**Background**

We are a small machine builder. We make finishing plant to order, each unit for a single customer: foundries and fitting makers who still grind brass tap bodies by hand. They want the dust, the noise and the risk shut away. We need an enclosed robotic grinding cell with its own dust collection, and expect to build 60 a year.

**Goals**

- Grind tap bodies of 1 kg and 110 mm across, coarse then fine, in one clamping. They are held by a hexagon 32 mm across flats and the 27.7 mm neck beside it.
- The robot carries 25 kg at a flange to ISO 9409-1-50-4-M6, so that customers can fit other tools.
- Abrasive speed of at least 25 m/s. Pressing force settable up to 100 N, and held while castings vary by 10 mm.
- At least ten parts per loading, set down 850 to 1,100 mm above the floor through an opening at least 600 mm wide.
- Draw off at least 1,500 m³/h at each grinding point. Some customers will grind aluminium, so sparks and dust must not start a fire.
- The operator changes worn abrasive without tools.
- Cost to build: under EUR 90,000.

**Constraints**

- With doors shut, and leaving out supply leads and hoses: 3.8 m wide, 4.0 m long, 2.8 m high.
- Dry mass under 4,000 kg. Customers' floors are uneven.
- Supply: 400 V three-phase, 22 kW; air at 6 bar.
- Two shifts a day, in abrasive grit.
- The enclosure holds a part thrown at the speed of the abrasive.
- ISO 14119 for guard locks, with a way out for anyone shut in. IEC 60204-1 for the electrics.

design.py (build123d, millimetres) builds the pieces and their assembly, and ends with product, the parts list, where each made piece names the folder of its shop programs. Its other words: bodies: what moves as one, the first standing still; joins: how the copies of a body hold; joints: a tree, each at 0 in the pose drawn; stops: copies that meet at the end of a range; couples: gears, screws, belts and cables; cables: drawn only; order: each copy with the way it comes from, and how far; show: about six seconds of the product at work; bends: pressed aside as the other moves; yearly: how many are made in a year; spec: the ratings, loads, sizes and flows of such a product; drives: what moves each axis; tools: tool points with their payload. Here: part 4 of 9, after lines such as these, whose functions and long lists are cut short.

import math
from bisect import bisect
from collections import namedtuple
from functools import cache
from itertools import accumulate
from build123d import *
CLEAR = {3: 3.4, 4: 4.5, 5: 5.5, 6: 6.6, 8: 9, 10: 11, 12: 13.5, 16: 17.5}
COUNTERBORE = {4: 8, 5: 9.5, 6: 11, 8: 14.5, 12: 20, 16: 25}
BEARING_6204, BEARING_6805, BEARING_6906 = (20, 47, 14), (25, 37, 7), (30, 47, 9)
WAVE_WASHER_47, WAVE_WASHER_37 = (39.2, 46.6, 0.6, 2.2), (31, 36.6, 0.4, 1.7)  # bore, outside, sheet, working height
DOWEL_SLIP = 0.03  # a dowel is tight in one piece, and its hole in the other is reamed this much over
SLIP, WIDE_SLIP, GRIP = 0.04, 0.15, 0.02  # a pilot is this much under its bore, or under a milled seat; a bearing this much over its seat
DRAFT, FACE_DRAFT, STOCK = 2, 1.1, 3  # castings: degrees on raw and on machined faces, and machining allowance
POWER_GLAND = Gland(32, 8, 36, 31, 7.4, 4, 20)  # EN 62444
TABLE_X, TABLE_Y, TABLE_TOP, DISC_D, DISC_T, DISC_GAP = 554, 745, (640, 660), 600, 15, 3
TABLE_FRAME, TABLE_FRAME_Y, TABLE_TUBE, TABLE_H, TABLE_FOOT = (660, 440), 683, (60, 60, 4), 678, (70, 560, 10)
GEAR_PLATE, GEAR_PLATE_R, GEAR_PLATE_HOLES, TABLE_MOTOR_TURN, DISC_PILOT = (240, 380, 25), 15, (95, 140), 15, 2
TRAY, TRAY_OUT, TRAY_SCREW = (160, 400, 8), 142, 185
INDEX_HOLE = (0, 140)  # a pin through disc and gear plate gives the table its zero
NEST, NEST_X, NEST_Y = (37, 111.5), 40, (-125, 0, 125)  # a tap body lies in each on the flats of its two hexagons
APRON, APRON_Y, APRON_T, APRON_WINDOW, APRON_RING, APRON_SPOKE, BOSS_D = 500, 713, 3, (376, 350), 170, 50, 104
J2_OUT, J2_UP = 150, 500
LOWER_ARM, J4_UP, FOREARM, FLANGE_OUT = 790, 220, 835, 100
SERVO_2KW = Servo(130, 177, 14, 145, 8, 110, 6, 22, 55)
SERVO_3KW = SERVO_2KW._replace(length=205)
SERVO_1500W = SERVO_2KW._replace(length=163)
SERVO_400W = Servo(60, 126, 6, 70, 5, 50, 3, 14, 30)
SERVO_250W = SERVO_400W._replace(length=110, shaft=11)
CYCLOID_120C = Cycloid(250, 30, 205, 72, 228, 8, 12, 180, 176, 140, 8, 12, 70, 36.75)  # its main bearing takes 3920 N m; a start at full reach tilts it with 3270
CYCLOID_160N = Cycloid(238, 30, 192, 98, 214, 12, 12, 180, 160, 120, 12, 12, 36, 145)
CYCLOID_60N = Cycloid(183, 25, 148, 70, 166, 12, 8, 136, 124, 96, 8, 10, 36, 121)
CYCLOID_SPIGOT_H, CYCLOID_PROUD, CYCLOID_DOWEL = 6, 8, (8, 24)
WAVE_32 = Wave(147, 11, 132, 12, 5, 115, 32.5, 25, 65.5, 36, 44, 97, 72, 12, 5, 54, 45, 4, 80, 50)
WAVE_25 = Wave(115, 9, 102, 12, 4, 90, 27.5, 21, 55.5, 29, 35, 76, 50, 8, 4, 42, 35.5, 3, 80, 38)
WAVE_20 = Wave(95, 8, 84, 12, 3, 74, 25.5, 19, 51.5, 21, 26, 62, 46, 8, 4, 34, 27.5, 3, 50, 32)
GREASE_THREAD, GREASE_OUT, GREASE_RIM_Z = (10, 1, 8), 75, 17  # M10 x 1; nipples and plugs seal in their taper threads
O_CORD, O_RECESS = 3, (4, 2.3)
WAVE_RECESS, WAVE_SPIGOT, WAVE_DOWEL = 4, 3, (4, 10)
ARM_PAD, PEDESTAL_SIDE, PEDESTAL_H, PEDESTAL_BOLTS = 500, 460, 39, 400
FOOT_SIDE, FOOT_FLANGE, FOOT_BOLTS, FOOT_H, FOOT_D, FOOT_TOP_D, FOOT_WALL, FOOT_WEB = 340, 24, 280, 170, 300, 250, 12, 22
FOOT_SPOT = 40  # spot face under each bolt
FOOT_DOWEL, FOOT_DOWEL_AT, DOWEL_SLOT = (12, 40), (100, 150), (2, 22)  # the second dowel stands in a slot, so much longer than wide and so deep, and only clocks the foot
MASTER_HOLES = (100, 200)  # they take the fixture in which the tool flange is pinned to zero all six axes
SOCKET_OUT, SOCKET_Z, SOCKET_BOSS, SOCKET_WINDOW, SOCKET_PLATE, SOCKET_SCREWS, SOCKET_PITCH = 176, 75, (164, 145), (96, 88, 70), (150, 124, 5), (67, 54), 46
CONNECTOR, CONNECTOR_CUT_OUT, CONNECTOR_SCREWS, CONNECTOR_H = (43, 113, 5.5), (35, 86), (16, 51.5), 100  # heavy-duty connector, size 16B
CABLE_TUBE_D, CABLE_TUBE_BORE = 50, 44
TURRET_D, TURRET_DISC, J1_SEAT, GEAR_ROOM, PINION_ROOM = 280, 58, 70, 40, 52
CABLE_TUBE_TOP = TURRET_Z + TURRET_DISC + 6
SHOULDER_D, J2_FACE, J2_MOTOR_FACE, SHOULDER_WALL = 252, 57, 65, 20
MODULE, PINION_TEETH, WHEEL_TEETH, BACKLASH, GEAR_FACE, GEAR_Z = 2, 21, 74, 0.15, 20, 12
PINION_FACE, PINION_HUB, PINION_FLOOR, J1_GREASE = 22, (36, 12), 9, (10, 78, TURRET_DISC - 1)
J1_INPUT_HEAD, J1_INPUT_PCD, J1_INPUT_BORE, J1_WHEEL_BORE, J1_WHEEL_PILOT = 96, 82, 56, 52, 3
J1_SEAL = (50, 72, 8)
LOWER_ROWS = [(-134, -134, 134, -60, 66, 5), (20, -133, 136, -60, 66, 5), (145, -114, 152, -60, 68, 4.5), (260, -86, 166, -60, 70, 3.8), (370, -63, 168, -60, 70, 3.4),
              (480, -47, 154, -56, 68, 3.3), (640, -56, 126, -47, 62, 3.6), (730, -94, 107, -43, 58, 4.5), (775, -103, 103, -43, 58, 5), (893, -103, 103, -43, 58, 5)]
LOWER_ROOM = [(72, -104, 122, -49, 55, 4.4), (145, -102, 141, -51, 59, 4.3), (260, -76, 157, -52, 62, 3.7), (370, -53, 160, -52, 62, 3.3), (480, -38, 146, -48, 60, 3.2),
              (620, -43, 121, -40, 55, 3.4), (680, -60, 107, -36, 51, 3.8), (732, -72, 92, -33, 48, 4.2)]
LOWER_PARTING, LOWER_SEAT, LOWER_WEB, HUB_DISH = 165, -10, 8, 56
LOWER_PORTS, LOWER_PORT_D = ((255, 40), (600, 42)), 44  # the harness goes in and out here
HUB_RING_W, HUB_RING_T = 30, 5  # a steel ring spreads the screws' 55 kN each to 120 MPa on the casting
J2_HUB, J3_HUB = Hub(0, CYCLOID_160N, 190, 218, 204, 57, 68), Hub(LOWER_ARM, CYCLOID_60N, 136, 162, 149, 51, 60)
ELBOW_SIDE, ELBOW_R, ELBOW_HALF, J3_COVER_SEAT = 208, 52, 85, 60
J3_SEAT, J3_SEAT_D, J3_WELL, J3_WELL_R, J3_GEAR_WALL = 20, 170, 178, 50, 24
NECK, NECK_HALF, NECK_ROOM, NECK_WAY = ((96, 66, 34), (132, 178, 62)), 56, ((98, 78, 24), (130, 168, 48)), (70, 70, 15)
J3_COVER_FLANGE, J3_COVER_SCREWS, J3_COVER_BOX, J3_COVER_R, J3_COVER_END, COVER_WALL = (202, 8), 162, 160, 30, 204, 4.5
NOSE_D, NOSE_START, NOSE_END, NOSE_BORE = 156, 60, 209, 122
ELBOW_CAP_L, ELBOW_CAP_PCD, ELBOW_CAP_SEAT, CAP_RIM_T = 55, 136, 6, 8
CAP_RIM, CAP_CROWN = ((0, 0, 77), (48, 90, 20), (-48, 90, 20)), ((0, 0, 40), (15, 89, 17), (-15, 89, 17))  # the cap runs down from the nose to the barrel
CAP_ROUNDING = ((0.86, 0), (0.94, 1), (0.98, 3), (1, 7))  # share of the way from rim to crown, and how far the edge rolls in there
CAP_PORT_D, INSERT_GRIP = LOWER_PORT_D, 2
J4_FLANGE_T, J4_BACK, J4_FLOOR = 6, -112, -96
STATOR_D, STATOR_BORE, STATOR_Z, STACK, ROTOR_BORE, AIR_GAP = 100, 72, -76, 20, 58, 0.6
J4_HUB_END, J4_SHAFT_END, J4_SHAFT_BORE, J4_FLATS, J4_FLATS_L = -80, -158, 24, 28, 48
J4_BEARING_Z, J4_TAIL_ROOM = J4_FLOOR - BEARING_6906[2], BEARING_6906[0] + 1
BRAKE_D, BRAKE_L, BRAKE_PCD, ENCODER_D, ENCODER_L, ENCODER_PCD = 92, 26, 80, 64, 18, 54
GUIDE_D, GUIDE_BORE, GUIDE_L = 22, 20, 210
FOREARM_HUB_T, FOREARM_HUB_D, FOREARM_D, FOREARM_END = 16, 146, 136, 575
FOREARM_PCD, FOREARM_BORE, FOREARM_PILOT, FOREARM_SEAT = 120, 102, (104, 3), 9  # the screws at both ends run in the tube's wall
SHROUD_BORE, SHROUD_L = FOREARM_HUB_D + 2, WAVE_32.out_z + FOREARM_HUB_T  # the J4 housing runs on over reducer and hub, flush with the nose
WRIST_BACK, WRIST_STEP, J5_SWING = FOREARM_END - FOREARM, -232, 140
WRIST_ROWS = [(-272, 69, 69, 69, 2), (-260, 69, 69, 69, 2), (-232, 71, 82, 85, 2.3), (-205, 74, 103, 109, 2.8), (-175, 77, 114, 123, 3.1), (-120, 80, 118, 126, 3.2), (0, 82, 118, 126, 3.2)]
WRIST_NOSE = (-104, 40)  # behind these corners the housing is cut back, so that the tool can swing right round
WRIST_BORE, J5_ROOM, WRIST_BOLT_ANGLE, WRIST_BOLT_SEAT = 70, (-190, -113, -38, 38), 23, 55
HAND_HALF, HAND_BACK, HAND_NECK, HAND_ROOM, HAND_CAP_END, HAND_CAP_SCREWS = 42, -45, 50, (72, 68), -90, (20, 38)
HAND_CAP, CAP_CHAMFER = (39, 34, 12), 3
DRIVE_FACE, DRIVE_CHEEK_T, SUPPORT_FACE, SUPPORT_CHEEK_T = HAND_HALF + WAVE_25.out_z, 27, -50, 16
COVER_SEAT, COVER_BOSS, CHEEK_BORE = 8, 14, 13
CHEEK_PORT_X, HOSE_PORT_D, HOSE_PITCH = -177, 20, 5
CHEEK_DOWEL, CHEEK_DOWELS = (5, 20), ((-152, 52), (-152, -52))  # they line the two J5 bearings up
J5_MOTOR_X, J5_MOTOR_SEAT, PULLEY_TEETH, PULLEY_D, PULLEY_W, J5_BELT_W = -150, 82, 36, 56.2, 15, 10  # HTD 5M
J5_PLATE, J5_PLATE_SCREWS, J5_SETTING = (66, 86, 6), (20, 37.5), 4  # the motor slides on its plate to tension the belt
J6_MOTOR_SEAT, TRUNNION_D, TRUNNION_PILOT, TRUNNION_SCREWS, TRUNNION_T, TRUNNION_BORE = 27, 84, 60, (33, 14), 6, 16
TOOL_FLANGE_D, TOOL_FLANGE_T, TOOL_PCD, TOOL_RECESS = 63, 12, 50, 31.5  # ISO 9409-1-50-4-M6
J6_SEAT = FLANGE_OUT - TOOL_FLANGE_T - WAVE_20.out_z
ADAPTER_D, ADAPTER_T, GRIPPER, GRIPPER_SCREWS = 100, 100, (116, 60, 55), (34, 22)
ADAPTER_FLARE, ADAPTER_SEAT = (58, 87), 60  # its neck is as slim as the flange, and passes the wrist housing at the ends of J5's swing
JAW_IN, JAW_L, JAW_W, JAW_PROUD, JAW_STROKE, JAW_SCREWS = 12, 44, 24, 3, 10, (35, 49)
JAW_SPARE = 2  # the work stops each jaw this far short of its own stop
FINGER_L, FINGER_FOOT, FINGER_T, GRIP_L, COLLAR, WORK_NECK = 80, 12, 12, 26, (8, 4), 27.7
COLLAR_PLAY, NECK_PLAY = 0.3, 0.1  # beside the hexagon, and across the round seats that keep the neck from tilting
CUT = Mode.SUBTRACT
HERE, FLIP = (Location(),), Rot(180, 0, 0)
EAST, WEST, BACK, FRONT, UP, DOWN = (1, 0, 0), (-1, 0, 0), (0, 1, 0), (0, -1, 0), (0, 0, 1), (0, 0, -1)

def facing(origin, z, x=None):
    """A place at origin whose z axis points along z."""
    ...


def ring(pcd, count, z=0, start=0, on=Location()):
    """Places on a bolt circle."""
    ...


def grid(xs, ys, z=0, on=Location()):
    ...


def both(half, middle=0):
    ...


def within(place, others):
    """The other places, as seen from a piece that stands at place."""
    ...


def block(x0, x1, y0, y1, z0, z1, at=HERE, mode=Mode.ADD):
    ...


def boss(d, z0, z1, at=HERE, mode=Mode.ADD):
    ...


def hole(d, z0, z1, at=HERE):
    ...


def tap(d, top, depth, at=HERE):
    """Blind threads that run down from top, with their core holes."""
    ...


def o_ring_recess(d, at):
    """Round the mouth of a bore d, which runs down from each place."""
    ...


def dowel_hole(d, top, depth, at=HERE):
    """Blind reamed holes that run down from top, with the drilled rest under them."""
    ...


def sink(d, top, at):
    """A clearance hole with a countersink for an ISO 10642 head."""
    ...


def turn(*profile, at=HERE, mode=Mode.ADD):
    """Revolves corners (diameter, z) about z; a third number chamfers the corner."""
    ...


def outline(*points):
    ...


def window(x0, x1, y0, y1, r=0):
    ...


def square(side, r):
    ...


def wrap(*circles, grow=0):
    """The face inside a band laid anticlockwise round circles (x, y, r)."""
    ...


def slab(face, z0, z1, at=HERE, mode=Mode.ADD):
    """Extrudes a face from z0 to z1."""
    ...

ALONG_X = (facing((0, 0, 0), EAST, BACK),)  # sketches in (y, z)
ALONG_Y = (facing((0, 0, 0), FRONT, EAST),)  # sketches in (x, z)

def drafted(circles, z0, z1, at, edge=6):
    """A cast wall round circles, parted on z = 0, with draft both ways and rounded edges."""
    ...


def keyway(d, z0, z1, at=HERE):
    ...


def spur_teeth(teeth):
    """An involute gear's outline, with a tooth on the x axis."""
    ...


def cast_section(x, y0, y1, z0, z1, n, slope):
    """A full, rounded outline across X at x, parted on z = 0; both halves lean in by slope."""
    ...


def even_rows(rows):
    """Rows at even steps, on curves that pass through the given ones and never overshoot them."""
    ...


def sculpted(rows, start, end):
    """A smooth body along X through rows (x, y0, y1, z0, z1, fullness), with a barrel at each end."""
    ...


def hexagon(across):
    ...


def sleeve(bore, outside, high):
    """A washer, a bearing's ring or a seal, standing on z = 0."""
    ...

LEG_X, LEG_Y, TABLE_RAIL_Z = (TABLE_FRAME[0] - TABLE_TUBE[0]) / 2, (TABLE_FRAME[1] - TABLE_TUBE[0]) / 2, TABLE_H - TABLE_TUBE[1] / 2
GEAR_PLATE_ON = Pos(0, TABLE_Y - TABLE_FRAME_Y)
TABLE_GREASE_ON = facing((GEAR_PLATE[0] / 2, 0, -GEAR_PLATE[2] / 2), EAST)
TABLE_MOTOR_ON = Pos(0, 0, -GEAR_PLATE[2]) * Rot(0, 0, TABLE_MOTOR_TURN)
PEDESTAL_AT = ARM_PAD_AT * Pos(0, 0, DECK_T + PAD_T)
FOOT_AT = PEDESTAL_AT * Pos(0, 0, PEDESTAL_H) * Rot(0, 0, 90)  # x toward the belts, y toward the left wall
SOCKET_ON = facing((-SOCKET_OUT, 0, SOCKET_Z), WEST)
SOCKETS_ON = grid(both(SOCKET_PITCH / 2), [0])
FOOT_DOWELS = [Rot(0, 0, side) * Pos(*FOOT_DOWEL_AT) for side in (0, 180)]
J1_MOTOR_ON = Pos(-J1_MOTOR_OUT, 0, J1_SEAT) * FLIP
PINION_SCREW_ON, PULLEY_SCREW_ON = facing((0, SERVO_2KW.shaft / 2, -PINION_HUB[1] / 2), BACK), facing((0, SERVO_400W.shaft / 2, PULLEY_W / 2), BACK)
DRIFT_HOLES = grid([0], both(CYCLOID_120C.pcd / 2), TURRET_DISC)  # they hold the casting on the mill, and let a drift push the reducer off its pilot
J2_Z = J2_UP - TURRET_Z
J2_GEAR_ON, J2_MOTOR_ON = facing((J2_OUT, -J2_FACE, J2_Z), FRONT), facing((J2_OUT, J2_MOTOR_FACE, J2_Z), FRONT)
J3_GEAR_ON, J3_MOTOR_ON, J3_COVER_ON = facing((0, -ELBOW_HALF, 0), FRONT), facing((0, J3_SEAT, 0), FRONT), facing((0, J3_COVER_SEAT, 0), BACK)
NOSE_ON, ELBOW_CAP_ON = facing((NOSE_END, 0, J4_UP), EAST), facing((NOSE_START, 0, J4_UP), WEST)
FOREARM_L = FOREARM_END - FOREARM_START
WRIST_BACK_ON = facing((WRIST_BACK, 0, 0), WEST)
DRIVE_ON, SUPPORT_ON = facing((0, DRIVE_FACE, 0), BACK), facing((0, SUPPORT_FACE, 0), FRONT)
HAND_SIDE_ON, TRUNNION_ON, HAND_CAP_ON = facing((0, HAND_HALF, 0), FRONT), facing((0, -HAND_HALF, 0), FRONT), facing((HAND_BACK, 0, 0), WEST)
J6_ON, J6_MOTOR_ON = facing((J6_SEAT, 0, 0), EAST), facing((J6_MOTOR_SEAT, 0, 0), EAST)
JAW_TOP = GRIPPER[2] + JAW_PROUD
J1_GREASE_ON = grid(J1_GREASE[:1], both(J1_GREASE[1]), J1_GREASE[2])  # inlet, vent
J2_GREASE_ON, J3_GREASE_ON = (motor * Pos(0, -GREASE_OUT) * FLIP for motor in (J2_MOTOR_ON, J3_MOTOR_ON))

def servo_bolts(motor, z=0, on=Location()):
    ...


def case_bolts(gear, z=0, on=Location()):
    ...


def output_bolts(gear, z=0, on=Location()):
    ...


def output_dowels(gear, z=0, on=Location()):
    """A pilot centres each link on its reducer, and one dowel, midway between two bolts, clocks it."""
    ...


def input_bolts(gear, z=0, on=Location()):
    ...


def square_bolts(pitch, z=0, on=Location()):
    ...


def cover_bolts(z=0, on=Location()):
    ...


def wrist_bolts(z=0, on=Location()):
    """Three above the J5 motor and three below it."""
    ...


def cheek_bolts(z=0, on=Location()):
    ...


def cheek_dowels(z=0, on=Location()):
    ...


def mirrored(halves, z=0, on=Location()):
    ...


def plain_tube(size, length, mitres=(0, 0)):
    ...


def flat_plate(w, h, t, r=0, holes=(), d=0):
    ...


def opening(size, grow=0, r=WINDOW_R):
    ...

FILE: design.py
def make_j4_encoder():
    with BuildPart() as reader:
        turn((0, 0), (ENCODER_D, 0), (ENCODER_D, ENCODER_L, 1), (0, ENCODER_L))
        hole(J4_TAIL_ROOM, 0, ENCODER_L)
        hole(44.4, 5.6, 12.4)
        hole(CLEAR[3], 0, ENCODER_L, ring(ENCODER_PCD, 2, start=90))
    return reader.part


@cache
def toothed_pulley(on_motor):
    with BuildPart() as pulley:
        boss(PULLEY_D, 0, PULLEY_W)
        hole(3.1, 0, PULLEY_W, ring(PULLEY_D - 1.2, PULLEY_TEETH))
        boss(PULLEY_D + 6, 0, 1.5, grid([0], [0]) + grid([0], [0], PULLEY_W - 1.5))
        if on_motor:
            hole(SERVO_400W.shaft, 0, PULLEY_W)
            keyway(SERVO_400W.shaft, 0, PULLEY_W)
            hole(4, -1, PULLEY_D, [PULLEY_SCREW_ON])
        else:
            hole(WAVE_25.bore - 3, 0, PULLEY_W)
            hole(CLEAR[3], 0, PULLEY_W, input_bolts(WAVE_25))
            hole(6.5, 7, PULLEY_W, input_bolts(WAVE_25))
    return pulley.part


def band(wheels, thick, wide):
    with BuildPart() as belt:
        slab(wrap(*wheels, grow=thick), *both(wide / 2))
        slab(wrap(*wheels), *both(wide / 2), mode=CUT)
    return belt.part


def make_j5_belt():
    return band([(0, 0, PULLEY_D / 2), (J5_MOTOR_X, 0, PULLEY_D / 2)], 1.7, J5_BELT_W)


def make_gripper():
    long, wide, high = GRIPPER
    with BuildPart() as body:
        slab(window(*both(long / 2), *both(wide / 2), 4), 0, high)
        slab(jaw_section(0.1), *both(long / 2), ALONG_X, CUT)
        block(30 - JAW_SPARE, 38 - JAW_SPARE + JAW_STROKE, -4.1, 4.1, high - 24, high - 15, [Rot(0, 0, 0), Rot(0, 0, 180)], CUT)  # the wedge hooks run here
        hole(CLEAR[6], 0, high, mirrored(GRIPPER_SCREWS))
    return body.part


def jaw_section(play=0):
    high, w = GRIPPER[2], JAW_W / 2 + play
    side = [(w + 3, high - 16 - play), (w + 3, high - 8 + play), (w, high - 8 + play), (w, JAW_TOP)]
    return outline(*side, *[(-y, z) for y, z in side[::-1]])


def make_jaw():
    with BuildPart() as jaw:
        slab(jaw_section(), JAW_IN, JAW_IN + JAW_L, ALONG_X)
        block(30, 38, -4, 4, GRIPPER[2] - 23, GRIPPER[2] - 15)
        hole(6, JAW_TOP - 11, JAW_TOP, grid(JAW_SCREWS, [0]))
    return jaw.part


def make_workpiece():
    """A brass tap body, machined before it is ground; the fingers close on the small hexagon and round the neck."""
    ends = [facing((0, 0, GRIP_L + 27), way) for way in (BACK, FRONT)]
    with BuildPart() as body:
        slab(hexagon(2 * (JAW_IN + COLLAR[1])).moved(Rot(0, 0, 30)), 0, COLLAR[0])
        boss(WORK_NECK, 0, GRIP_L + 20)
        boss(45, -55, 55, ends[:1])
        slab(hexagon(46), 35, 55, ends)
        hole(30, -55, 55, ends[:1])
        hole(14, 0, GRIP_L + 27)
    return body.part


# ---------------------------------------------------------------- arm: pedestal, foot and J1

def make_pedestal():
    with BuildPart() as plate:
        slab(window(*both(PEDESTAL_SIDE / 2), *both(PEDESTAL_SIDE / 2), 30), 0, PEDESTAL_H)
        hole(200, 0, PEDESTAL_H)
        hole(CLEAR[16], 0, PEDESTAL_H, square_bolts(PEDESTAL_BOLTS))
        hole(16, 0, PEDESTAL_H, square_bolts(FOOT_BOLTS))
        hole(FOOT_DOWEL[0], -PEDESTAL_H, 0, within(PEDESTAL_AT, [FOOT_AT * at for at in FOOT_DOWELS]))
        hole(FOOT_DOWEL[0], 0, PEDESTAL_H, grid(both(MASTER_HOLES[0]), [MASTER_HOLES[1]]))
    return plate.part


@cache
def foot_blank():
    """The foot as cast, before its core is taken out."""
    with BuildPart() as blank:
        extrude(window(*both(FOOT_SIDE / 2), *both(FOOT_SIDE / 2), 30).moved(Pos(0, 0, -STOCK)), FOOT_FLANGE + 2 * STOCK, taper=DRAFT)
        turn((0, 0), (FOOT_D, 0), (FOOT_D - 4, 50), (FOOT_TOP_D, FOOT_H + 2 + STOCK, 5), (0, FOOT_H + 2 + STOCK))
        extrude(window(-SOCKET_OUT - 5.5, -80, *both(SOCKET_BOSS[0] / 2), 5).moved(Pos(0, 0, -STOCK)), SOCKET_BOSS[1], taper=FACE_DRAFT)
    return blank.part


@cache
def foot_core():
    with BuildPart() as core:
        turn((0, -STOCK), (FOOT_D - 2 * FOOT_WALL, -STOCK), (FOOT_D - 4 - 2 * FOOT_WALL, 50), (FOOT_TOP_D - FOOT_WALL - 4, FOOT_H - FOOT_WEB - STOCK, 8), (0, FOOT_H - FOOT_WEB - STOCK))
    return core.part


def make_arm_foot():
    g = CYCLOID_120C
    with BuildPart() as foot:
        add(foot_blank())
        add(foot_core(), mode=CUT)
        block(-200, 200, -200, 200, -10, 0, mode=CUT)
        hole(FOOT_D, FOOT_H + 2, FOOT_H + 10)
        hole(g.out, FOOT_H, FOOT_H + 2)  # pilot for the reducer
        hole(CABLE_TUBE_D, 0, FOOT_H)
        add(sleeve(SERVO_2KW.spigot, SERVO_2KW.spigot + 2 * O_RECESS[0], O_RECESS[1]).moved(Pos(0, 0, FOOT_H - O_RECESS[1])), mode=CUT)  # an O-ring keeps the grease from the bolts
        hole(CLEAR[12], 0, FOOT_H, output_bolts(g))
        hole(COUNTERBORE[12], 0, FOOT_H - FOOT_WEB, output_bolts(g))  # spot faces in the cored roof, square to the screws that hold the arm
        hole(CYCLOID_DOWEL[0] + DOWEL_SLIP, 0, FOOT_H, output_dowels(g))
        hole(FOOT_DOWEL[0] + DOWEL_SLIP, 0, 40, FOOT_DOWELS[:1])
        with BuildSketch() as slot:
            with Locations(FOOT_DOWELS[1]):
                SlotCenterToCenter(DOWEL_SLOT[0], FOOT_DOWEL[0] + DOWEL_SLIP, math.degrees(math.atan2(*FOOT_DOWEL_AT[::-1])))
        extrude(slot.sketch, DOWEL_SLOT[1], mode=CUT)
        hole(CLEAR[16], 0, 40, square_bolts(FOOT_BOLTS))
        hole(FOOT_SPOT, FOOT_FLANGE, 40, square_bolts(FOOT_BOLTS))
        block(-100, 100, -100, 100, 0, 20, [SOCKET_ON], CUT)
        slab(window(*both(SOCKET_WINDOW[0] / 2), *both(SOCKET_WINDOW[1] / 2), 11), -SOCKET_WINDOW[2], 0, [SOCKET_ON], CUT)
        tap(5, 0, 12, mirrored(SOCKET_SCREWS, on=SOCKET_ON))
    return foot.part


def make_socket_plate():
    w, h, t = SOCKET_PLATE
    with BuildPart() as plate:
        slab(window(*both(w / 2), *both(h / 2), 6), 0, t)
        hole(CLEAR[5], 0, t, mirrored(SOCKET_SCREWS))
        slab(opening(CONNECTOR_CUT_OUT, 0, 3), 0, t, SOCKETS_ON, CUT)
        hole(4, 0, t, [at for on in SOCKETS_ON for at in mirrored(CONNECTOR_SCREWS, on=on)])
    return plate.part


def make_arm_socket():  # housing, hood and cable gland
    with BuildPart() as connector:
        add(flat_plate(*CONNECTOR, 4, mirrored(CONNECTOR_SCREWS), CLEAR[4]))
        slab(opening((CONNECTOR[0], 93), 0, 5), 0, CONNECTOR_H - 25)
        slab(opening(CONNECTOR_CUT_OUT, -0.5, 4), -20, 0)
        turn((0, 0), (POWER_GLAND.spanner, 0), (POWER_GLAND.spanner, CONNECTOR_H, 4), (0, CONNECTOR_H))
    return connector.part


def make_cable_tube():
    long = CABLE_TUBE_TOP - (FOOT_H - FOOT_WEB)
    with BuildPart() as tube:
        turn((CABLE_TUBE_BORE, 0, 0.5), (CABLE_TUBE_D + 0.08, 0, 0.5), (CABLE_TUBE_D + 0.08, FOOT_WEB), (CABLE_TUBE_D - SLIP, FOOT_WEB + 1),
             (CABLE_TUBE_D - SLIP, long, 1), (CABLE_TUBE_BORE, long, 0.5))
    return tube.part


@cache
def turret_blank():
    """The turret as cast, parted on y = 0."""
    side, slope = ALONG_Y[0], math.tan(math.radians(FACE_DRAFT)) * TURRET_D / 2
    with BuildPart() as blank:
        turn((0, -20), (TURRET_D, -20), (TURRET_D, 40), (TURRET_D - 30, TURRET_DISC + 10), (0, TURRET_DISC + 10))
        slab(outline((-TURRET_D / 2, -STOCK), (0, -STOCK - slope), (TURRET_D / 2, -STOCK), (TURRET_D / 2, TURRET_DISC - slope), (0, TURRET_DISC), (-TURRET_D / 2, TURRET_DISC - slope)),
             -TURRET_D, TURRET_D, ALONG_X, Mode.INTERSECT)
        drafted([(-150, 46, 18), (-38, 46, 18), (-38, J1_SEAT - 12, 18), (-150, J1_SEAT - 12, 18)], -74, 74, side)
        drafted([(92, 56, 48), (J2_OUT, J2_Z, SHOULDER_D / 2 - 6)], -50, 50, side, 14)
        drafted([(J2_OUT, J2_Z, SHOULDER_D / 2 + 2)], -J2_MOTOR_FACE - STOCK, J2_FACE + STOCK, side, 3)
    return blank.part


@cache
def turret_core():
    deep = J2_FACE + J2_MOTOR_FACE
    with BuildPart() as core:
        turn((0, 40), (CYCLOID_160N.spigot - 2 * STOCK, 40), (CYCLOID_160N.spigot - 2 * STOCK, SHOULDER_WALL - deep, 8), (SERVO_3KW.spigot - 2 * STOCK, SHOULDER_WALL - deep),
             (SERVO_3KW.spigot - 2 * STOCK, -deep - 40), (0, -deep - 40), at=[J2_GEAR_ON])
        slab(wrap((104, 92, 34), (142, 205, 62)), -24, 24, ALONG_Y)  # the neck is hollow
    return core.part


@cache
def gear_room_core():
    room = CYCLOID_120C.spigot - 2 * STOCK
    with BuildPart() as core:
        turn((0, -70), (room, -70), (room, GEAR_ROOM - STOCK, 3), (0, GEAR_ROOM - STOCK))
    return core.part


def make_turret():
    with BuildPart() as turret:
        add(turret_blank())
        add(turret_core(), mode=CUT)
        block(-200, 200, -200, 200, -20, 0, mode=CUT)
        hole(CYCLOID_120C.spigot, 0, GEAR_ROOM)
        hole(J1_SEAL[1], 0, GEAR_ROOM + J1_SEAL[2])
        hole(CABLE_TUBE_D + 4, 0, J1_SEAT + 10)
        tap(12, 0, 24, case_bolts(CYCLOID_120C, on=FLIP))
        hole(9, -TURRET_DISC, 0, DRIFT_HOLES)
        block(-200, -10, -100, 100, J1_SEAT, J1_SEAT + 20, mode=CUT)
        hole(SERVO_2KW.spigot, 0, 8, [J1_MOTOR_ON])
        hole(PINION_ROOM, 0, J1_SEAT - PINION_FLOOR, [J1_MOTOR_ON])
        tap(8, 0, 16, servo_bolts(SERVO_2KW, on=J1_MOTOR_ON * FLIP))
        hole(SHOULDER_D + 10, 0, 10, [J2_GEAR_ON, J2_MOTOR_ON * FLIP])
        hole(CYCLOID_160N.spigot, -8, 0, [J2_GEAR_ON])
        tap(12, 0, 24, case_bolts(CYCLOID_160N, on=J2_GEAR_ON))
        hole(SERVO_3KW.spigot, 0, SHOULDER_WALL + 1, [J2_MOTOR_ON])
        tap(8, 0, 14, servo_bolts(SERVO_3KW, on=J2_MOTOR_ON * FLIP))
        o_ring_recess(CYCLOID_120C.spigot, [FLIP])
        o_ring_recess(CYCLOID_160N.spigot, [J2_GEAR_ON])
        o_ring_recess(SERVO_2KW.spigot, [J1_MOTOR_ON * FLIP, J2_MOTOR_ON * FLIP])
        hole(GREASE_THREAD[0], -SHOULDER_WALL - 4, 0, J1_GREASE_ON + [J2_GREASE_ON])
    return turret.part


def make_j1_pinion():
    with BuildPart() as pinion:
        slab(spur_teeth(PINION_TEETH), 0, PINION_FACE)
        boss(PINION_HUB[0], -PINION_HUB[1], 0)
        hole(SERVO_2KW.shaft + SLIP, -PINION_HUB[1], PINION_FACE)
        keyway(SERVO_2KW.shaft, -PINION_HUB[1], PINION_FACE)
        hole(5, -1, PINION_HUB[0], [PINION_SCREW_ON])
    return pinion.part


def make_j1_wheel():
    with BuildPart() as wheel:
        slab(spur_teeth(WHEEL_TEETH), 0, GEAR_FACE)
        boss(J1_INPUT_BORE - SLIP, -J1_WHEEL_PILOT, 0)
        hole(J1_WHEEL_BORE, -J1_WHEEL_PILOT, GEAR_FACE)
        hole(CLEAR[5], 0, GEAR_FACE, ring(J1_INPUT_PCD, 6))
    return wheel.part


# ---------------------------------------------------------------- arm: lower arm and elbow

def hub_pockets(hub):
    """The cast pockets at a joint: the reducer lies in the inner one, its screws in the outer."""
    inner, outer = hub.gear.body + 8, hub.bore - 2 * STOCK
    with BuildPart() as pockets:
        turn((0, -100), (inner + 4, -100), (inner, LOWER_SEAT - 5, 2), (HUB_DISH, LOWER_SEAT - 5), (HUB_DISH - 20, LOWER_SEAT + 5), (0, LOWER_SEAT + 5), at=[Pos(hub.x, 0, 0)])
        turn((0, 100), (outer + 2, 100), (outer - 2, LOWER_WEB + STOCK), (HUB_DISH, LOWER_WEB + STOCK), (HUB_DISH - 20, LOWER_WEB - 5), (0, LOWER_WEB - 5), at=[Pos(hub.x, 0, 0)])
    return pockets.part


@cache
def lower_arm_blank():
    return sculpted(LOWER_ROWS, -LOWER_ROWS[0][0], LOWER_ROWS[-1][0] - LOWER_ARM)


@cache
def lower_arm_core():
    with BuildPart() as core:
        add(sculpted(LOWER_ROOM, 30, 25))
        for hub in (J2_HUB, J3_HUB):
            hole(hub.gear.body + 36, -100, 100, [Pos(hub.x, 0, 0)])
        boss(LOWER_PORT_D, -100, 0, [Pos(x, y, 0) for x, y in LOWER_PORTS])
    return core.part


def make_lower_arm():
    with BuildPart() as arm:
        add(lower_arm_blank())
        add(lower_arm_core(), mode=CUT)
        for hub in (J2_HUB, J3_HUB):
            at = Pos(hub.x, 0, 0)
            add(hub_pockets(hub), mode=CUT)
            hole(hub.gear.out, -20, LOWER_SEAT, [at])  # pilot for the reducer's output
            hole(9, -20, 20, [at])  # holds the casting on the router
            hole(hub.bore, LOWER_WEB, hub.top, [at])
            hole(hub.cap + 2, hub.face, hub.top, [at])
            hole(CLEAR[hub.gear.out_screw], -20, 20, output_bolts(hub.gear, on=at))
            hole(CYCLOID_DOWEL[0] + DOWEL_SLIP, -20, 20, output_dowels(hub.gear, on=at))
            tap(5, hub.face, 13, ring(hub.cap_pcd, 4, 0, 45, at))
    return arm.part


def hub_ring(gear):
    with BuildPart() as washer:
        add(sleeve(gear.out_pcd - HUB_RING_W, gear.out_pcd + HUB_RING_W, HUB_RING_T))
        hole(CLEAR[gear.out_screw], 0, HUB_RING_T, output_bolts(gear))
    return washer.part


def make_j2_ring():
    return hub_ring(J2_HUB.gear)


def make_j3_ring():
    return hub_ring(J3_HUB.gear)


def hub_cap(hub):
    with BuildPart() as cap:
        turn((0, 0), (hub.cap, 0), (hub.cap, 5, 1.5), (hub.bore - 4, 5), (hub.bore - 24, 12), (0, 12))
        turn((0, 0), (hub.bore - 10, 0), (hub.bore - 28, 8), (0, 8), mode=CUT)
        hole(CLEAR[5], 0, 12, ring(hub.cap_pcd, 4, 0, 45))
    return cap.part


def make_j2_cap():
    return hub_cap(J2_HUB)


def make_j3_cap():
    return hub_cap(J3_HUB)


@cache
def elbow_blank():
    """The elbow as cast, parted on y = 0: a square barrel round J3, a neck, and a round nose for J4."""
    side, slope, r = ALONG_Y[0], math.tan(math.radians(DRAFT)) * NOSE_D / 2, NOSE_D / 2
    rear, front, corner = NOSE_START - STOCK, NOSE_END + STOCK, ELBOW_SIDE / 2 - ELBOW_R
    with BuildPart() as blank:
        boss(NOSE_D, -NOSE_END, 20, [NOSE_ON])
        ends = [(rear, -NOSE_D), (front, -NOSE_D), (front, -r), (front + slope, 0), (front, r), (front, NOSE_D), (rear, NOSE_D), (rear, r), (rear - slope, 0), (rear, -r)]
        slab(outline(*ends), 0, 2 * J4_UP, mode=Mode.INTERSECT)
        drafted(NECK, -NECK_HALF, NECK_HALF, side, 16)
        drafted([(x * corner, y * corner, ELBOW_R) for x, y in ((1, 1), (-1, 1), (-1, -1), (1, -1))], -J3_COVER_SEAT - STOCK, ELBOW_HALF + STOCK, side, 2)
    return blank.part


@cache
def elbow_core():
    spigot, pilot, nose = CYCLOID_60N.spigot - 2 * STOCK, SERVO_1500W.spigot - 2 * STOCK, NOSE_BORE - 2 * STOCK
    well, floor, long = square(J3_WELL, J3_WELL_R), -J3_SEAT - STOCK, NOSE_END - NOSE_START
    with BuildPart() as core:
        slab(wrap(*NECK_ROOM), 14 - NECK_HALF, NECK_HALF - 10, ALONG_Y)  # the neck is hollow, for the J3 motor's leads
        slab(square(J3_WELL + 20, J3_WELL_R + 10), floor, ELBOW_HALF, ALONG_Y, CUT)
        slab(wrap(NECK_WAY, NECK_ROOM[0]), 14 - NECK_HALF, floor, ALONG_Y)
        slab(well, -125, floor, ALONG_Y)
        boss(pilot, floor, 0, ALONG_Y)
        slab(well, 0, ELBOW_HALF - J3_GEAR_WALL, ALONG_Y)  # holds the reducer's grease
        boss(spigot, 0, 125, ALONG_Y)
        turn((0, 40), (nose, 40), (nose, -16), (NOSE_D - 20, -24), (NOSE_D - 20, 24 - long), (nose, 16 - long), (nose, -long - 40), (0, -long - 40), at=[NOSE_ON])
    return core.part


def make_elbow():
    with BuildPart() as elbow:
        add(elbow_blank())
        add(elbow_core(), mode=CUT)
        hole(ELBOW_SIDE + ELBOW_R, 0, 10, [J3_GEAR_ON, J3_COVER_ON])
        hole(CYCLOID_60N.spigot, -8, 0, [J3_GEAR_ON])
        tap(8, 0, 16, case_bolts(CYCLOID_60N, on=J3_GEAR_ON))
        hole(J3_SEAT_D, -10, 0, [J3_MOTOR_ON])
        hole(SERVO_1500W.spigot, 0, J3_SEAT + 1, [J3_MOTOR_ON])
        tap(8, 0, 14, servo_bolts(SERVO_1500W, on=J3_MOTOR_ON * FLIP))
        o_ring_recess(CYCLOID_60N.spigot, [J3_GEAR_ON])
        o_ring_recess(SERVO_1500W.spigot, [J3_MOTOR_ON * FLIP])
        hole(GREASE_THREAD[0], -J3_SEAT - 4, 0, [J3_GREASE_ON])
        tap(5, 0, 10, square_bolts(J3_COVER_SCREWS, on=J3_COVER_ON))
        hole(NOSE_D + 4, 0, 10, [NOSE_ON, ELBOW_CAP_ON])
        hole(NOSE_BORE, -20, 0, [NOSE_ON])
        tap(5, 0, 12, case_bolts(WAVE_32, on=NOSE_ON) + ring(ELBOW_CAP_PCD, 4, 0, 45, ELBOW_CAP_ON))
    return elbow.part


def cast_cover(blank, rooms, seat=0):
    """A cast cover, less its cores and the stock on its seat."""
    add(blank)
    add(rooms, mode=CUT)
    block(-300, 300, -300, 300, seat - 2 * STOCK, seat, mode=CUT)


def j3_cover_box(inset=0):
    """The box over the J3 motor, or with inset its core."""
    with BuildPart() as box:
        extrude(square(J3_COVER_BOX - 2 * inset, J3_COVER_R - inset).moved(Pos(0, 0, -STOCK)), J3_COVER_END - J3_COVER_SEAT + STOCK - inset, dir=UP, taper=1.5)
        fillet(box.faces().sort_by(Axis.Z)[-1].edges(), 16 - inset)
    return box.part


def j3_cover_blank():
    side, t = J3_COVER_FLANGE
    with BuildPart() as blank:
        extrude(square(side, ELBOW_R - (ELBOW_SIDE - side) / 2).moved(Pos(0, 0, -STOCK)), t + STOCK, dir=UP, taper=DRAFT)
        add(j3_cover_box())
        fillet(blank.faces().filter_by(Plane.XY).sort_by(Axis.Z)[1].inner_wires()[0].edges(), 5)
    return blank.part


def make_j3_cover():
    with BuildPart() as cover:
        cast_cover(j3_cover_blank(), j3_cover_box(COVER_WALL))
        hole(CLEAR[5], 0, J3_COVER_FLANGE[1], square_bolts(J3_COVER_SCREWS))
    return cover.part


def elbow_cap_blank():
    between = lambda f: [[a + f * (b - a) for a, b in zip(*pair)] for pair in zip(CAP_RIM, CAP_CROWN)]
    rim, *crown = [wrap(*between(f), grow=-inset).moved(Pos(0, 0, CAP_RIM_T + f * (ELBOW_CAP_L - CAP_RIM_T))) for f, inset in ((0, 0), *CAP_ROUNDING)]
    with BuildPart() as blank:
        loft([wrap(*CAP_RIM, grow=0.5).moved(Pos(0, 0, -STOCK)), rim, crown[0]], ruled=True)
        loft(crown)
    return blank.part


def elbow_cap_rooms():  # one for the leads, and one that lightens the skirt
    top, mouth = ELBOW_CAP_L - 6, NOSE_BORE - 2 * STOCK
    with BuildPart() as leads:
        turn((0, -STOCK), (mouth, -STOCK), (mouth, 2 * CAP_RIM_T), (2 * CAP_CROWN[0][2] - 6, top), (0, top))
    with BuildPart() as skirt:
        loft([window(*both(half), 64, 101, 10).moved(Pos(0, 0, z)) for half, z in ((58, -STOCK), (57, CAP_RIM_T), (30, top - 1))], ruled=True)
    return [leads.part, skirt.part]


def make_elbow_cap():
    screws_on = ring(ELBOW_CAP_PCD, 4, 0, 45)
    with BuildPart() as cap:
        cast_cover(elbow_cap_blank(), elbow_cap_rooms())
        hole(CLEAR[5], 0, ELBOW_CAP_SEAT, screws_on)
        hole(COUNTERBORE[5], ELBOW_CAP_SEAT, ELBOW_CAP_L, screws_on)
        hole(CAP_PORT_D, ELBOW_CAP_L - 10, ELBOW_CAP_L)  # the harness comes in here
    return cap.part


# ---------------------------------------------------------------- arm: J4 and forearm

def make_j4_housing():
    g, seat, bore = WAVE_32, J4_BEARING_Z - WAVE_WASHER_47[3], BEARING_6906[1] + GRIP  # the outer ring slides on a wave washer
    with BuildPart() as cup:
        turn((g.body, 0, 0.5), (SHROUD_BORE, 0), (SHROUD_BORE, SHROUD_L), (NOSE_D, SHROUD_L, 2), (NOSE_D, -J4_FLANGE_T),
             (NOSE_BORE - WIDE_SLIP, -J4_FLANGE_T), (NOSE_BORE - WIDE_SLIP, -38), (112, -44), (112, J4_BACK, 1), (40, J4_BACK),
             (40, seat), (bore, seat), (bore, J4_FLOOR, 0.5), (STATOR_D - 3, J4_FLOOR), (STATOR_D - 3, STATOR_Z), (STATOR_D + 0.05, STATOR_Z),
             (STATOR_D + 0.05, -g.depth - 1, 0.5), (g.body, -g.depth - 1))
        hole(CLEAR[5], -J4_FLANGE_T, 0, case_bolts(g))
        tap(4, 0, 11, ring(BRAKE_PCD, 3, on=Pos(0, 0, J4_BACK) * FLIP))
        hole(10, 40, 60, [facing((0, 0, J4_FLOOR + 7), FRONT)])  # the stator's leads
    return cup.part


def make_j4_shaft():
    g = WAVE_32
    face, journal = g.out_z + 1 - g.length, BEARING_6906[0]
    with BuildPart() as shaft:
        turn((J4_SHAFT_BORE, face + 3), (g.bore - SLIP, face + 3, 0.5), (g.bore - SLIP, face), (ROTOR_BORE + 4, face), (ROTOR_BORE + 4, STATOR_Z + STACK + 2), (ROTOR_BORE - SLIP, STATOR_Z + STACK + 2),
             (ROTOR_BORE - SLIP, J4_HUB_END, 0.5), (journal + 4, J4_HUB_END), (journal + 4, J4_FLOOR), (journal, J4_FLOOR), (journal, J4_SHAFT_END, 0.5), (J4_SHAFT_BORE, J4_SHAFT_END))
        hole(CLEAR[4], J4_HUB_END, face, input_bolts(g))
        block(-journal, journal, J4_FLATS / 2, journal, J4_SHAFT_END, J4_SHAFT_END + J4_FLATS_L, [Rot(0, 0, 0), Rot(0, 0, 180)], CUT)
    return shaft.part


def make_guide_tube():  # keeps the wrist's leads off the spinning shaft
    return sleeve(GUIDE_BORE, GUIDE_D, GUIDE_L)


def make_forearm_hub():
    g, t, (pilot, high) = WAVE_32, FOREARM_HUB_T, FOREARM_PILOT
    with BuildPart() as hub:
        turn((GUIDE_D + 0.1, -WAVE_SPIGOT), (g.pilot - SLIP, -WAVE_SPIGOT, 0.5), (g.pilot - SLIP, 0), (FOREARM_HUB_D, 0, 1), (FOREARM_HUB_D, t, 1),
             (pilot - SLIP, t), (pilot - SLIP, t + high, 0.5), (GUIDE_D + 0.1, t + high, 0.5))
        hole(CLEAR[5], 0, t + high, output_bolts(g))
        hole(COUNTERBORE[5], 8, t + high, output_bolts(g))
        hole(WAVE_DOWEL[0] + DOWEL_SLIP, 0, t + high, output_dowels(g))
        hole(CLEAR[6], 0, t, ring(FOREARM_PCD, 8))
        hole(COUNTERBORE[6], 0, t - FOREARM_SEAT, ring(FOREARM_PCD, 8))
    return hub.part


def make_forearm():
    end, pilot, deep = FOREARM_L, FOREARM_PILOT[0], 2 * FOREARM_PILOT[1]
    with BuildPart() as tube:
        turn((pilot, 0, 0.5), (FOREARM_D, 0, 0.5), (FOREARM_D, end, 0.5), (pilot, end, 0.5), (pilot, end - deep), (FOREARM_BORE, end - deep), (FOREARM_BORE, deep), (pilot, deep))
        tap(6, 0, 18, ring(FOREARM_PCD, 8, on=FLIP) + wrist_bolts(end))
    return tube.part


# ---------------------------------------------------------------- arm: wrist

@cache
def wrist_skin(wall=0):
    """A smooth body that swells from the forearm's round and ends in a dome about J5; with wall, the inside of its covers. It is parted on y = 0."""
    rows = [(x + wall * x / WRIST_STEP, wall - high, high - wall, wall - support, drive - wall, n) for x, high, support, drive, n in WRIST_ROWS]
    _, _, r, support, drive, n = rows[-1]
    for angle in map(math.radians, range(10, 81, 10)):
        f, narrow = math.sin(angle), (1 - math.sin(angle) ** n) ** (1 / n)
        rows.append((r * f, -r * math.cos(angle), r * math.cos(angle), support * narrow, drive * narrow, n - 0.8 * f))
    return Solid.make_loft([cast_section(*row, math.tan(math.radians(DRAFT))) for row in even_rows(rows)]).moved(ALONG_Y[0] * FLIP)


def skin_slice(on, z0, z1, wall=0):
    """The skin between two heights over a cheek's seat. Its rear face has draft, and stands just clear of the housing's collar."""
    rear, lean = WRIST_STEP + 1 + wall, math.tan(math.radians(DRAFT))
    with BuildPart() as part:
        add(wrist_skin(wall).moved(on.inverse()))
        slab(outline((rear + lean * z0, z0), (100, z0), (100, z1), (rear + lean * z1, z1)), -100, 100, ALONG_Y, Mode.INTERSECT)
    return part.part

@cache
def wrist_blank():
    """The housing as cast: a collar, and the body between the cheeks."""
    (x, z), high, rear = WRIST_NOSE, 90, WRIST_BACK - FOREARM_PILOT[1] - 2 * STOCK
    back = x + (high - z) / math.tan(math.radians(J5_SWING))
    body = outline((WRIST_STEP, -high), (back, -high), (x, -z, 14), (x, z, 14), (back, high), (WRIST_STEP, high))
    with BuildPart() as blank:
        for way, face in ((BACK, DRIVE_FACE), (FRONT, -SUPPORT_FACE)):
            extrude(body.moved(facing((0, 0, 0), way)), face + STOCK, dir=way, taper=DRAFT)
            extrude(window(rear, WRIST_STEP + 2 * STOCK, -high, high).moved(facing((0, 0, 0), way)), 100, dir=way, taper=DRAFT)
        add(wrist_skin(), mode=Mode.INTERSECT)
    return blank.part


@cache
def wrist_core():  # room for the J5 motor, and a way for the leads
    with BuildPart() as core:
        slab(window(*J5_ROOM, 11), -100, 100, ALONG_Y)
        boss(WRIST_BORE, WRIST_BACK - J5_MOTOR_X, 50, [WRIST_BACK_ON])
    return core.part


def make_wrist_housing():
    (pilot, high), bolts = FOREARM_PILOT, wrist_bolts(on=WRIST_BACK_ON)
    with BuildPart() as housing:
        add(wrist_blank())
        add(wrist_core(), mode=CUT)
        turn((pilot - WIDE_SLIP, 0), (NOSE_D, 0), (NOSE_D, 20), (0, 20), (0, high), (pilot - WIDE_SLIP, high), at=[WRIST_BACK_ON], mode=CUT)
        block(WRIST_STEP, 0, -100, 100, 0, 50, [DRIVE_ON, SUPPORT_ON], CUT)
        hole(CLEAR[6], -WRIST_BOLT_SEAT, 0, bolts)
        hole(COUNTERBORE[6], WRIST_BACK, -WRIST_BOLT_SEAT, bolts)
        tap(6, 0, 13, cheek_bolts(on=DRIVE_ON) + cheek_bolts(on=SUPPORT_ON))
        dowel_hole(CHEEK_DOWEL[0], 0, CHEEK_DOWEL[1] / 2 + 0.5, cheek_dowels(on=DRIVE_ON) + cheek_dowels(on=SUPPORT_ON))
    return housing.part


def make_drive_cheek():
    g, motor, t, seat = WAVE_25, Pos(J5_MOTOR_X, 0, 0), DRIVE_CHEEK_T, J5_MOTOR_SEAT - DRIVE_FACE
    with BuildPart() as cheek:
        add(skin_slice(DRIVE_ON, 0, t))
        hole(g.body, 0, t)
        tap(4, 0, 10, case_bolts(g, on=FLIP))
        slab(window(*both(SERVO_400W.square / 2 + J5_SETTING + 1), *both(SERVO_400W.square / 2 + 1), 7.5), 0, t, [motor], CUT)
        slab(window(*both(J5_PLATE[0] / 2 + J5_SETTING + 1), *both(J5_PLATE[1] / 2 + 0.2), 7.5), seat, t, [motor], CUT)
        tap(4, seat, 12, mirrored(J5_PLATE_SCREWS, on=motor))
        hole(CLEAR[6], 0, t, cheek_bolts())
        hole(COUNTERBORE[6], t - CHEEK_BORE, t, cheek_bolts())
        hole(CHEEK_DOWEL[0] + DOWEL_SLIP, 0, t, cheek_dowels())
        tap(4, t, 10, cover_bolts())
    return cheek.part


def make_j5_motor_plate():
    t = J5_PLATE[2]
    with BuildPart() as plate:
        add(flat_plate(*J5_PLATE, 7.5, servo_bolts(SERVO_400W), 5))
        hole(SERVO_400W.spigot + 0.2, 0, t)
        with BuildSketch() as slots:
            with Locations(*mirrored(J5_PLATE_SCREWS)):
                SlotCenterToCenter(2 * J5_SETTING, CLEAR[4])
        extrude(slots.sketch, t, mode=CUT)
    return plate.part


def make_support_cheek():
    t = SUPPORT_CHEEK_T
    with BuildPart() as cheek:
        add(skin_slice(SUPPORT_ON, 0, t))
        hole(BEARING_6805[1] + GRIP, 0, BEARING_6805[2] + WAVE_WASHER_37[3])  # the outer ring slides on a wave washer
        hole(32, 0, t, [Pos(0, 0), Pos(CHEEK_PORT_X, 0)])  # the J6 leads pass both
        hole(CLEAR[6], 0, t, cheek_bolts())
        hole(COUNTERBORE[6], t - 7, t, cheek_bolts())
        hole(CHEEK_DOWEL[0] + DOWEL_SLIP, 0, t, cheek_dowels())
        hole(4, 0, t, cover_bolts())
    return cheek.part


def cover_room(on, seat):
    """The core of a cheek's cover, less a boss for each screw."""
    with BuildPart() as room:
        add(skin_slice(on, seat - STOCK, 100, COVER_WALL))
        hole(COVER_BOSS, 0, 100, cover_bolts())
    return room.part


def cheek_cover(on, seat):
    """It has the origin of its cheek."""
    with BuildPart() as cover:
        cast_cover(skin_slice(on, seat - STOCK, 100), cover_room(on, seat), seat)
        hole(CLEAR[4], seat, seat + COVER_SEAT, cover_bolts())
        hole(COUNTERBORE[4], seat + COVER_SEAT, 100, cover_bolts())
    return cover.part


def make_belt_cover():
    return cheek_cover(DRIVE_ON, DRIVE_CHEEK_T)


def make_support_cover():
    with BuildPart() as cover:
        add(cheek_cover(SUPPORT_ON, SUPPORT_CHEEK_T))
        hole(HOSE_PORT_D, 0, 100)  # the gripper's hoses leave on the J5 axis
    return cover.part


def make_hand():
    """The link between J5 and J6, which holds the J6 motor."""
    g, along = WAVE_20, ALONG_X
    with BuildPart() as hand:
        slab(window(*both(HAND_HALF), *both(HAND_HALF), 12), HAND_BACK, HAND_NECK, along)
        boss(g.od, HAND_NECK, J6_SEAT, along)
        slab(window(*both(HAND_ROOM[0] / 2), *both(HAND_ROOM[1] / 2), 7.2), HAND_BACK, J6_MOTOR_SEAT, along, CUT)
        hole(g.body, -g.depth - 1, 0, [J6_ON])
        hole(SERVO_250W.spigot, J6_MOTOR_SEAT, J6_SEAT, along)
        tap(3, 0, 9, case_bolts(g, on=J6_ON) + mirrored(HAND_CAP_SCREWS, on=HAND_CAP_ON))
        tap(5, 0, 10, servo_bolts(SERVO_250W, on=J6_MOTOR_ON * FLIP))
        hole(CLEAR[4], 0, 7, output_bolts(WAVE_25, on=HAND_SIDE_ON))
        hole(WAVE_DOWEL[0] + DOWEL_SLIP, 0, 7, output_dowels(WAVE_25, on=HAND_SIDE_ON))
        hole(WAVE_25.pilot, 0, 7, [HAND_SIDE_ON])
        hole(TRUNNION_PILOT, -7, 0, [TRUNNION_ON])
        tap(4, 0, 8, mirrored(TRUNNION_SCREWS, on=TRUNNION_ON))
    return hand.part


def make_centring_ring():  # between the J5 output and the hand
    d, long = WAVE_25.pilot - SLIP, WAVE_SPIGOT + HAND_HALF - HAND_ROOM[0] / 2
    with BuildPart() as spigot:
        turn((d - 8, 0), (d, 0, 0.5), (d, long, 0.5), (d - 8, long))
    return spigot.part


def make_hand_cap():
    long, (x, y, r), wall = HAND_BACK - HAND_CAP_END, HAND_CAP, 2.5
    with BuildPart() as cap:
        slab(square(2 * HAND_HALF, r), 0, 5)
        slab(window(-x, x, -y, y, r), 0, long)
        chamfer(cap.faces().sort_by(Axis.Z)[-1].edges(), CAP_CHAMFER)
        slab(window(wall - x, x - wall, wall - y, y - wall, r - wall), 0, long - 4, mode=CUT)
        hole(CLEAR[3], 0, 5, mirrored(HAND_CAP_SCREWS))
    return cap.part


def make_trunnion():
    seat, journal = -SUPPORT_FACE - HAND_HALF, BEARING_6805[0]
    with BuildPart() as pin:
        turn((TRUNNION_BORE, 6), (44, -4), (TRUNNION_PILOT - SLIP, -4, 0.5), (TRUNNION_PILOT - SLIP, 0), (TRUNNION_D, 0), (TRUNNION_D, TRUNNION_T, 0.5), (28, TRUNNION_T), (28, seat),
             (journal, seat), (journal, seat + 9, 0.5), (TRUNNION_BORE, seat + 9, 1))
        sink(4, TRUNNION_T, mirrored(TRUNNION_SCREWS))
    return pin.part


def make_j6_coupling():  # it slides on the motor's greased, keyed shaft, so that motor and reducer each come off alone
    g, bore = WAVE_20, SERVO_250W.shaft + SLIP
    with BuildPart() as coupling:
        turn((bore, -4, 0.3), (g.input, -4), (g.input, 0), (g.bore - SLIP, 0), (g.bore - SLIP, 20, 0.5), (bore, 20))
        keyway(SERVO_250W.shaft, -4, 20)
        hole(CLEAR[3], -4, 0, input_bolts(g))
    return coupling.part


def make_tool_flange():
    t, spigot = TOOL_FLANGE_T, WAVE_20.pilot - SLIP
    with BuildPart() as flange:
        turn((0, -t - WAVE_SPIGOT), (spigot, -t - WAVE_SPIGOT, 0.5), (spigot, -t), (TOOL_FLANGE_D, -t, 0.5), (TOOL_FLANGE_D, 0, 0.5), (TOOL_RECESS, 0, 0.5), (TOOL_RECESS, -6), (0, -6))
        hole(CLEAR[4], -t, 0, output_bolts(WAVE_20))
        hole(COUNTERBORE[4], -6, 0, output_bolts(WAVE_20))
        hole(WAVE_DOWEL[0] + DOWEL_SLIP, -t, 0, output_dowels(WAVE_20))
        hole(6, -t, 0, ring(TOOL_PCD, 4, start=45))
        hole(6, -t, 0, ring(TOOL_PCD, 1))  # dowel
    return flange.part


def make_gripper_adapter():
    t, (neck, rim), bolts = ADAPTER_T, ADAPTER_FLARE, ring(TOOL_PCD, 4, start=45)
    with BuildPart() as adapter:
        turn((20, -4), (TOOL_RECESS - SLIP, -4, 0.5), (TOOL_RECESS - SLIP, 0), (TOOL_FLANGE_D, 0, 0.5), (TOOL_FLANGE_D, neck), (ADAPTER_D, rim), (ADAPTER_D, t, 1), (20, t))
        hole(CLEAR[6], 0, t, bolts)
        hole(COUNTERBORE[6], ADAPTER_SEAT, t, bolts)
        dowel_hole(6 + DOWEL_SLIP, 0, 12, ring(TOOL_PCD, 1, on=FLIP))
        tap(6, t, 17, mirrored(GRIPPER_SCREWS))
    return adapter.part


def make_finger():
    heel, back = JAW_IN + JAW_L, JAW_IN + FINGER_T
    with BuildPart() as finger:
        slab(outline((JAW_IN, 0), (heel, 0), (heel, FINGER_FOOT, 2), (back, FINGER_FOOT, 5.5), (back, FINGER_L - 16), (JAW_IN + 6, FINGER_L, 2), (JAW_IN, FINGER_L)), *both(JAW_W / 2), ALONG_Y)
        hole(CLEAR[6], 0, FINGER_FOOT, grid(JAW_SCREWS, [0]))
        block(0, JAW_IN + COLLAR[1], -JAW_W, JAW_W, FINGER_L - GRIP_L - COLLAR_PLAY, FINGER_L - GRIP_L + COLLAR[0] + COLLAR_PLAY, mode=CUT)
        hole(WORK_NECK + NECK_PLAY, FINGER_L - GRIP_L, FINGER_L)
    return finger.part


# ---------------------------------------------------------------- turntable

def make_table_leg():
    return plain_tube(TABLE_TUBE, TABLE_H - TABLE_FOOT[2])


def make_table_rail():
    return plain_tube(TABLE_TUBE, 2 * LEG_X - TABLE_TUBE[0])


def make_table_tie():
    return plain_tube(TABLE_TUBE, 2 * LEG_Y - TABLE_TUBE[0])


def make_table_foot():
    return flat_plate(*TABLE_FOOT, 10, grid([0], both(TABLE_FOOT[1] / 2 - 25)), CLEAR[10])


def make_gear_plate():
    w, h, t = GEAR_PLATE
    with BuildPart() as plate:
        slab(window(*both(w / 2), *both(h / 2), GEAR_PLATE_R), -t, 0, [GEAR_PLATE_ON])
        hole(CYCLOID_60N.spigot, -CYCLOID_SPIGOT_H - 1, 0)
        hole(SERVO_1500W.spigot, -t, 0)
        o_ring_recess(CYCLOID_60N.spigot, HERE)
        o_ring_recess(SERVO_1500W.spigot, [TABLE_MOTOR_ON * FLIP])
        hole(8, -t, 0, case_bolts(CYCLOID_60N))
        tap(8, 0, 13, servo_bolts(SERVO_1500W, on=TABLE_MOTOR_ON * FLIP))
        hole(CLEAR[8], -t, 0, mirrored(GEAR_PLATE_HOLES, on=GEAR_PLATE_ON))  # hold it on the mill
        hole(CYCLOID_DOWEL[0] + DOWEL_SLIP, -t, 0, [Pos(*INDEX_HOLE)])
        hole(GREASE_THREAD[0], -GREASE_THREAD[2] - 3, 0, [TABLE_GREASE_ON])
        hole(GREASE_THREAD[0] - GREASE_THREAD[1], -w / 2, 0, [TABLE_GREASE_ON])
    return plate.part


def make_turntable():
    with BuildPart() as disc:
        boss(DISC_D, 0, DISC_T)
        hole(CYCLOID_60N.out, 0, DISC_PILOT)  # pilot for the reducer's output
        hole(CLEAR[10], 0, DISC_T, output_bolts(CYCLOID_60N))
        hole(CYCLOID_DOWEL[0] + DOWEL_SLIP, 0, DISC_T, output_dowels(CYCLOID_60N) + [Pos(*INDEX_HOLE)])
        hole(6, 0, DISC_T, mirrored((TRAY_OUT, TRAY_SCREW)))
    return disc.part


def make_tray():
    with BuildPart() as tray:
        add(flat_plate(*TRAY, 20, grid([0], both(TRAY_SCREW)), CLEAR[6]))
        slab(window(*both(NEST[0] / 2), *both(NEST[1] / 2), 1), 0, TRAY[2], grid(both(NEST_X), NEST_Y), CUT)
    return tray.part


def make_thumb_screw():
    with BuildPart() as screw:
        turn((0, -20), (6, -20, 0.6), (6, 0), (12, 0), (12, 10), (24, 10), (24, 15, 0.8), (0, 15))
    return screw.part


def make_table_apron():
    with BuildPart() as apron:
        add(flat_plate(APRON, APRON, APRON_T, 4, HERE, CLEAR[6]))
        with BuildSketch() as openings:
            RectangleRounded(*APRON_WINDOW, 35)
            Circle(APRON_RING / 2, mode=CUT)
            Rectangle(2 * APRON, APRON_SPOKE, rotation=-45, mode=CUT)
        extrude(openings.sketch, APRON_T, mode=CUT)
    return apron.part
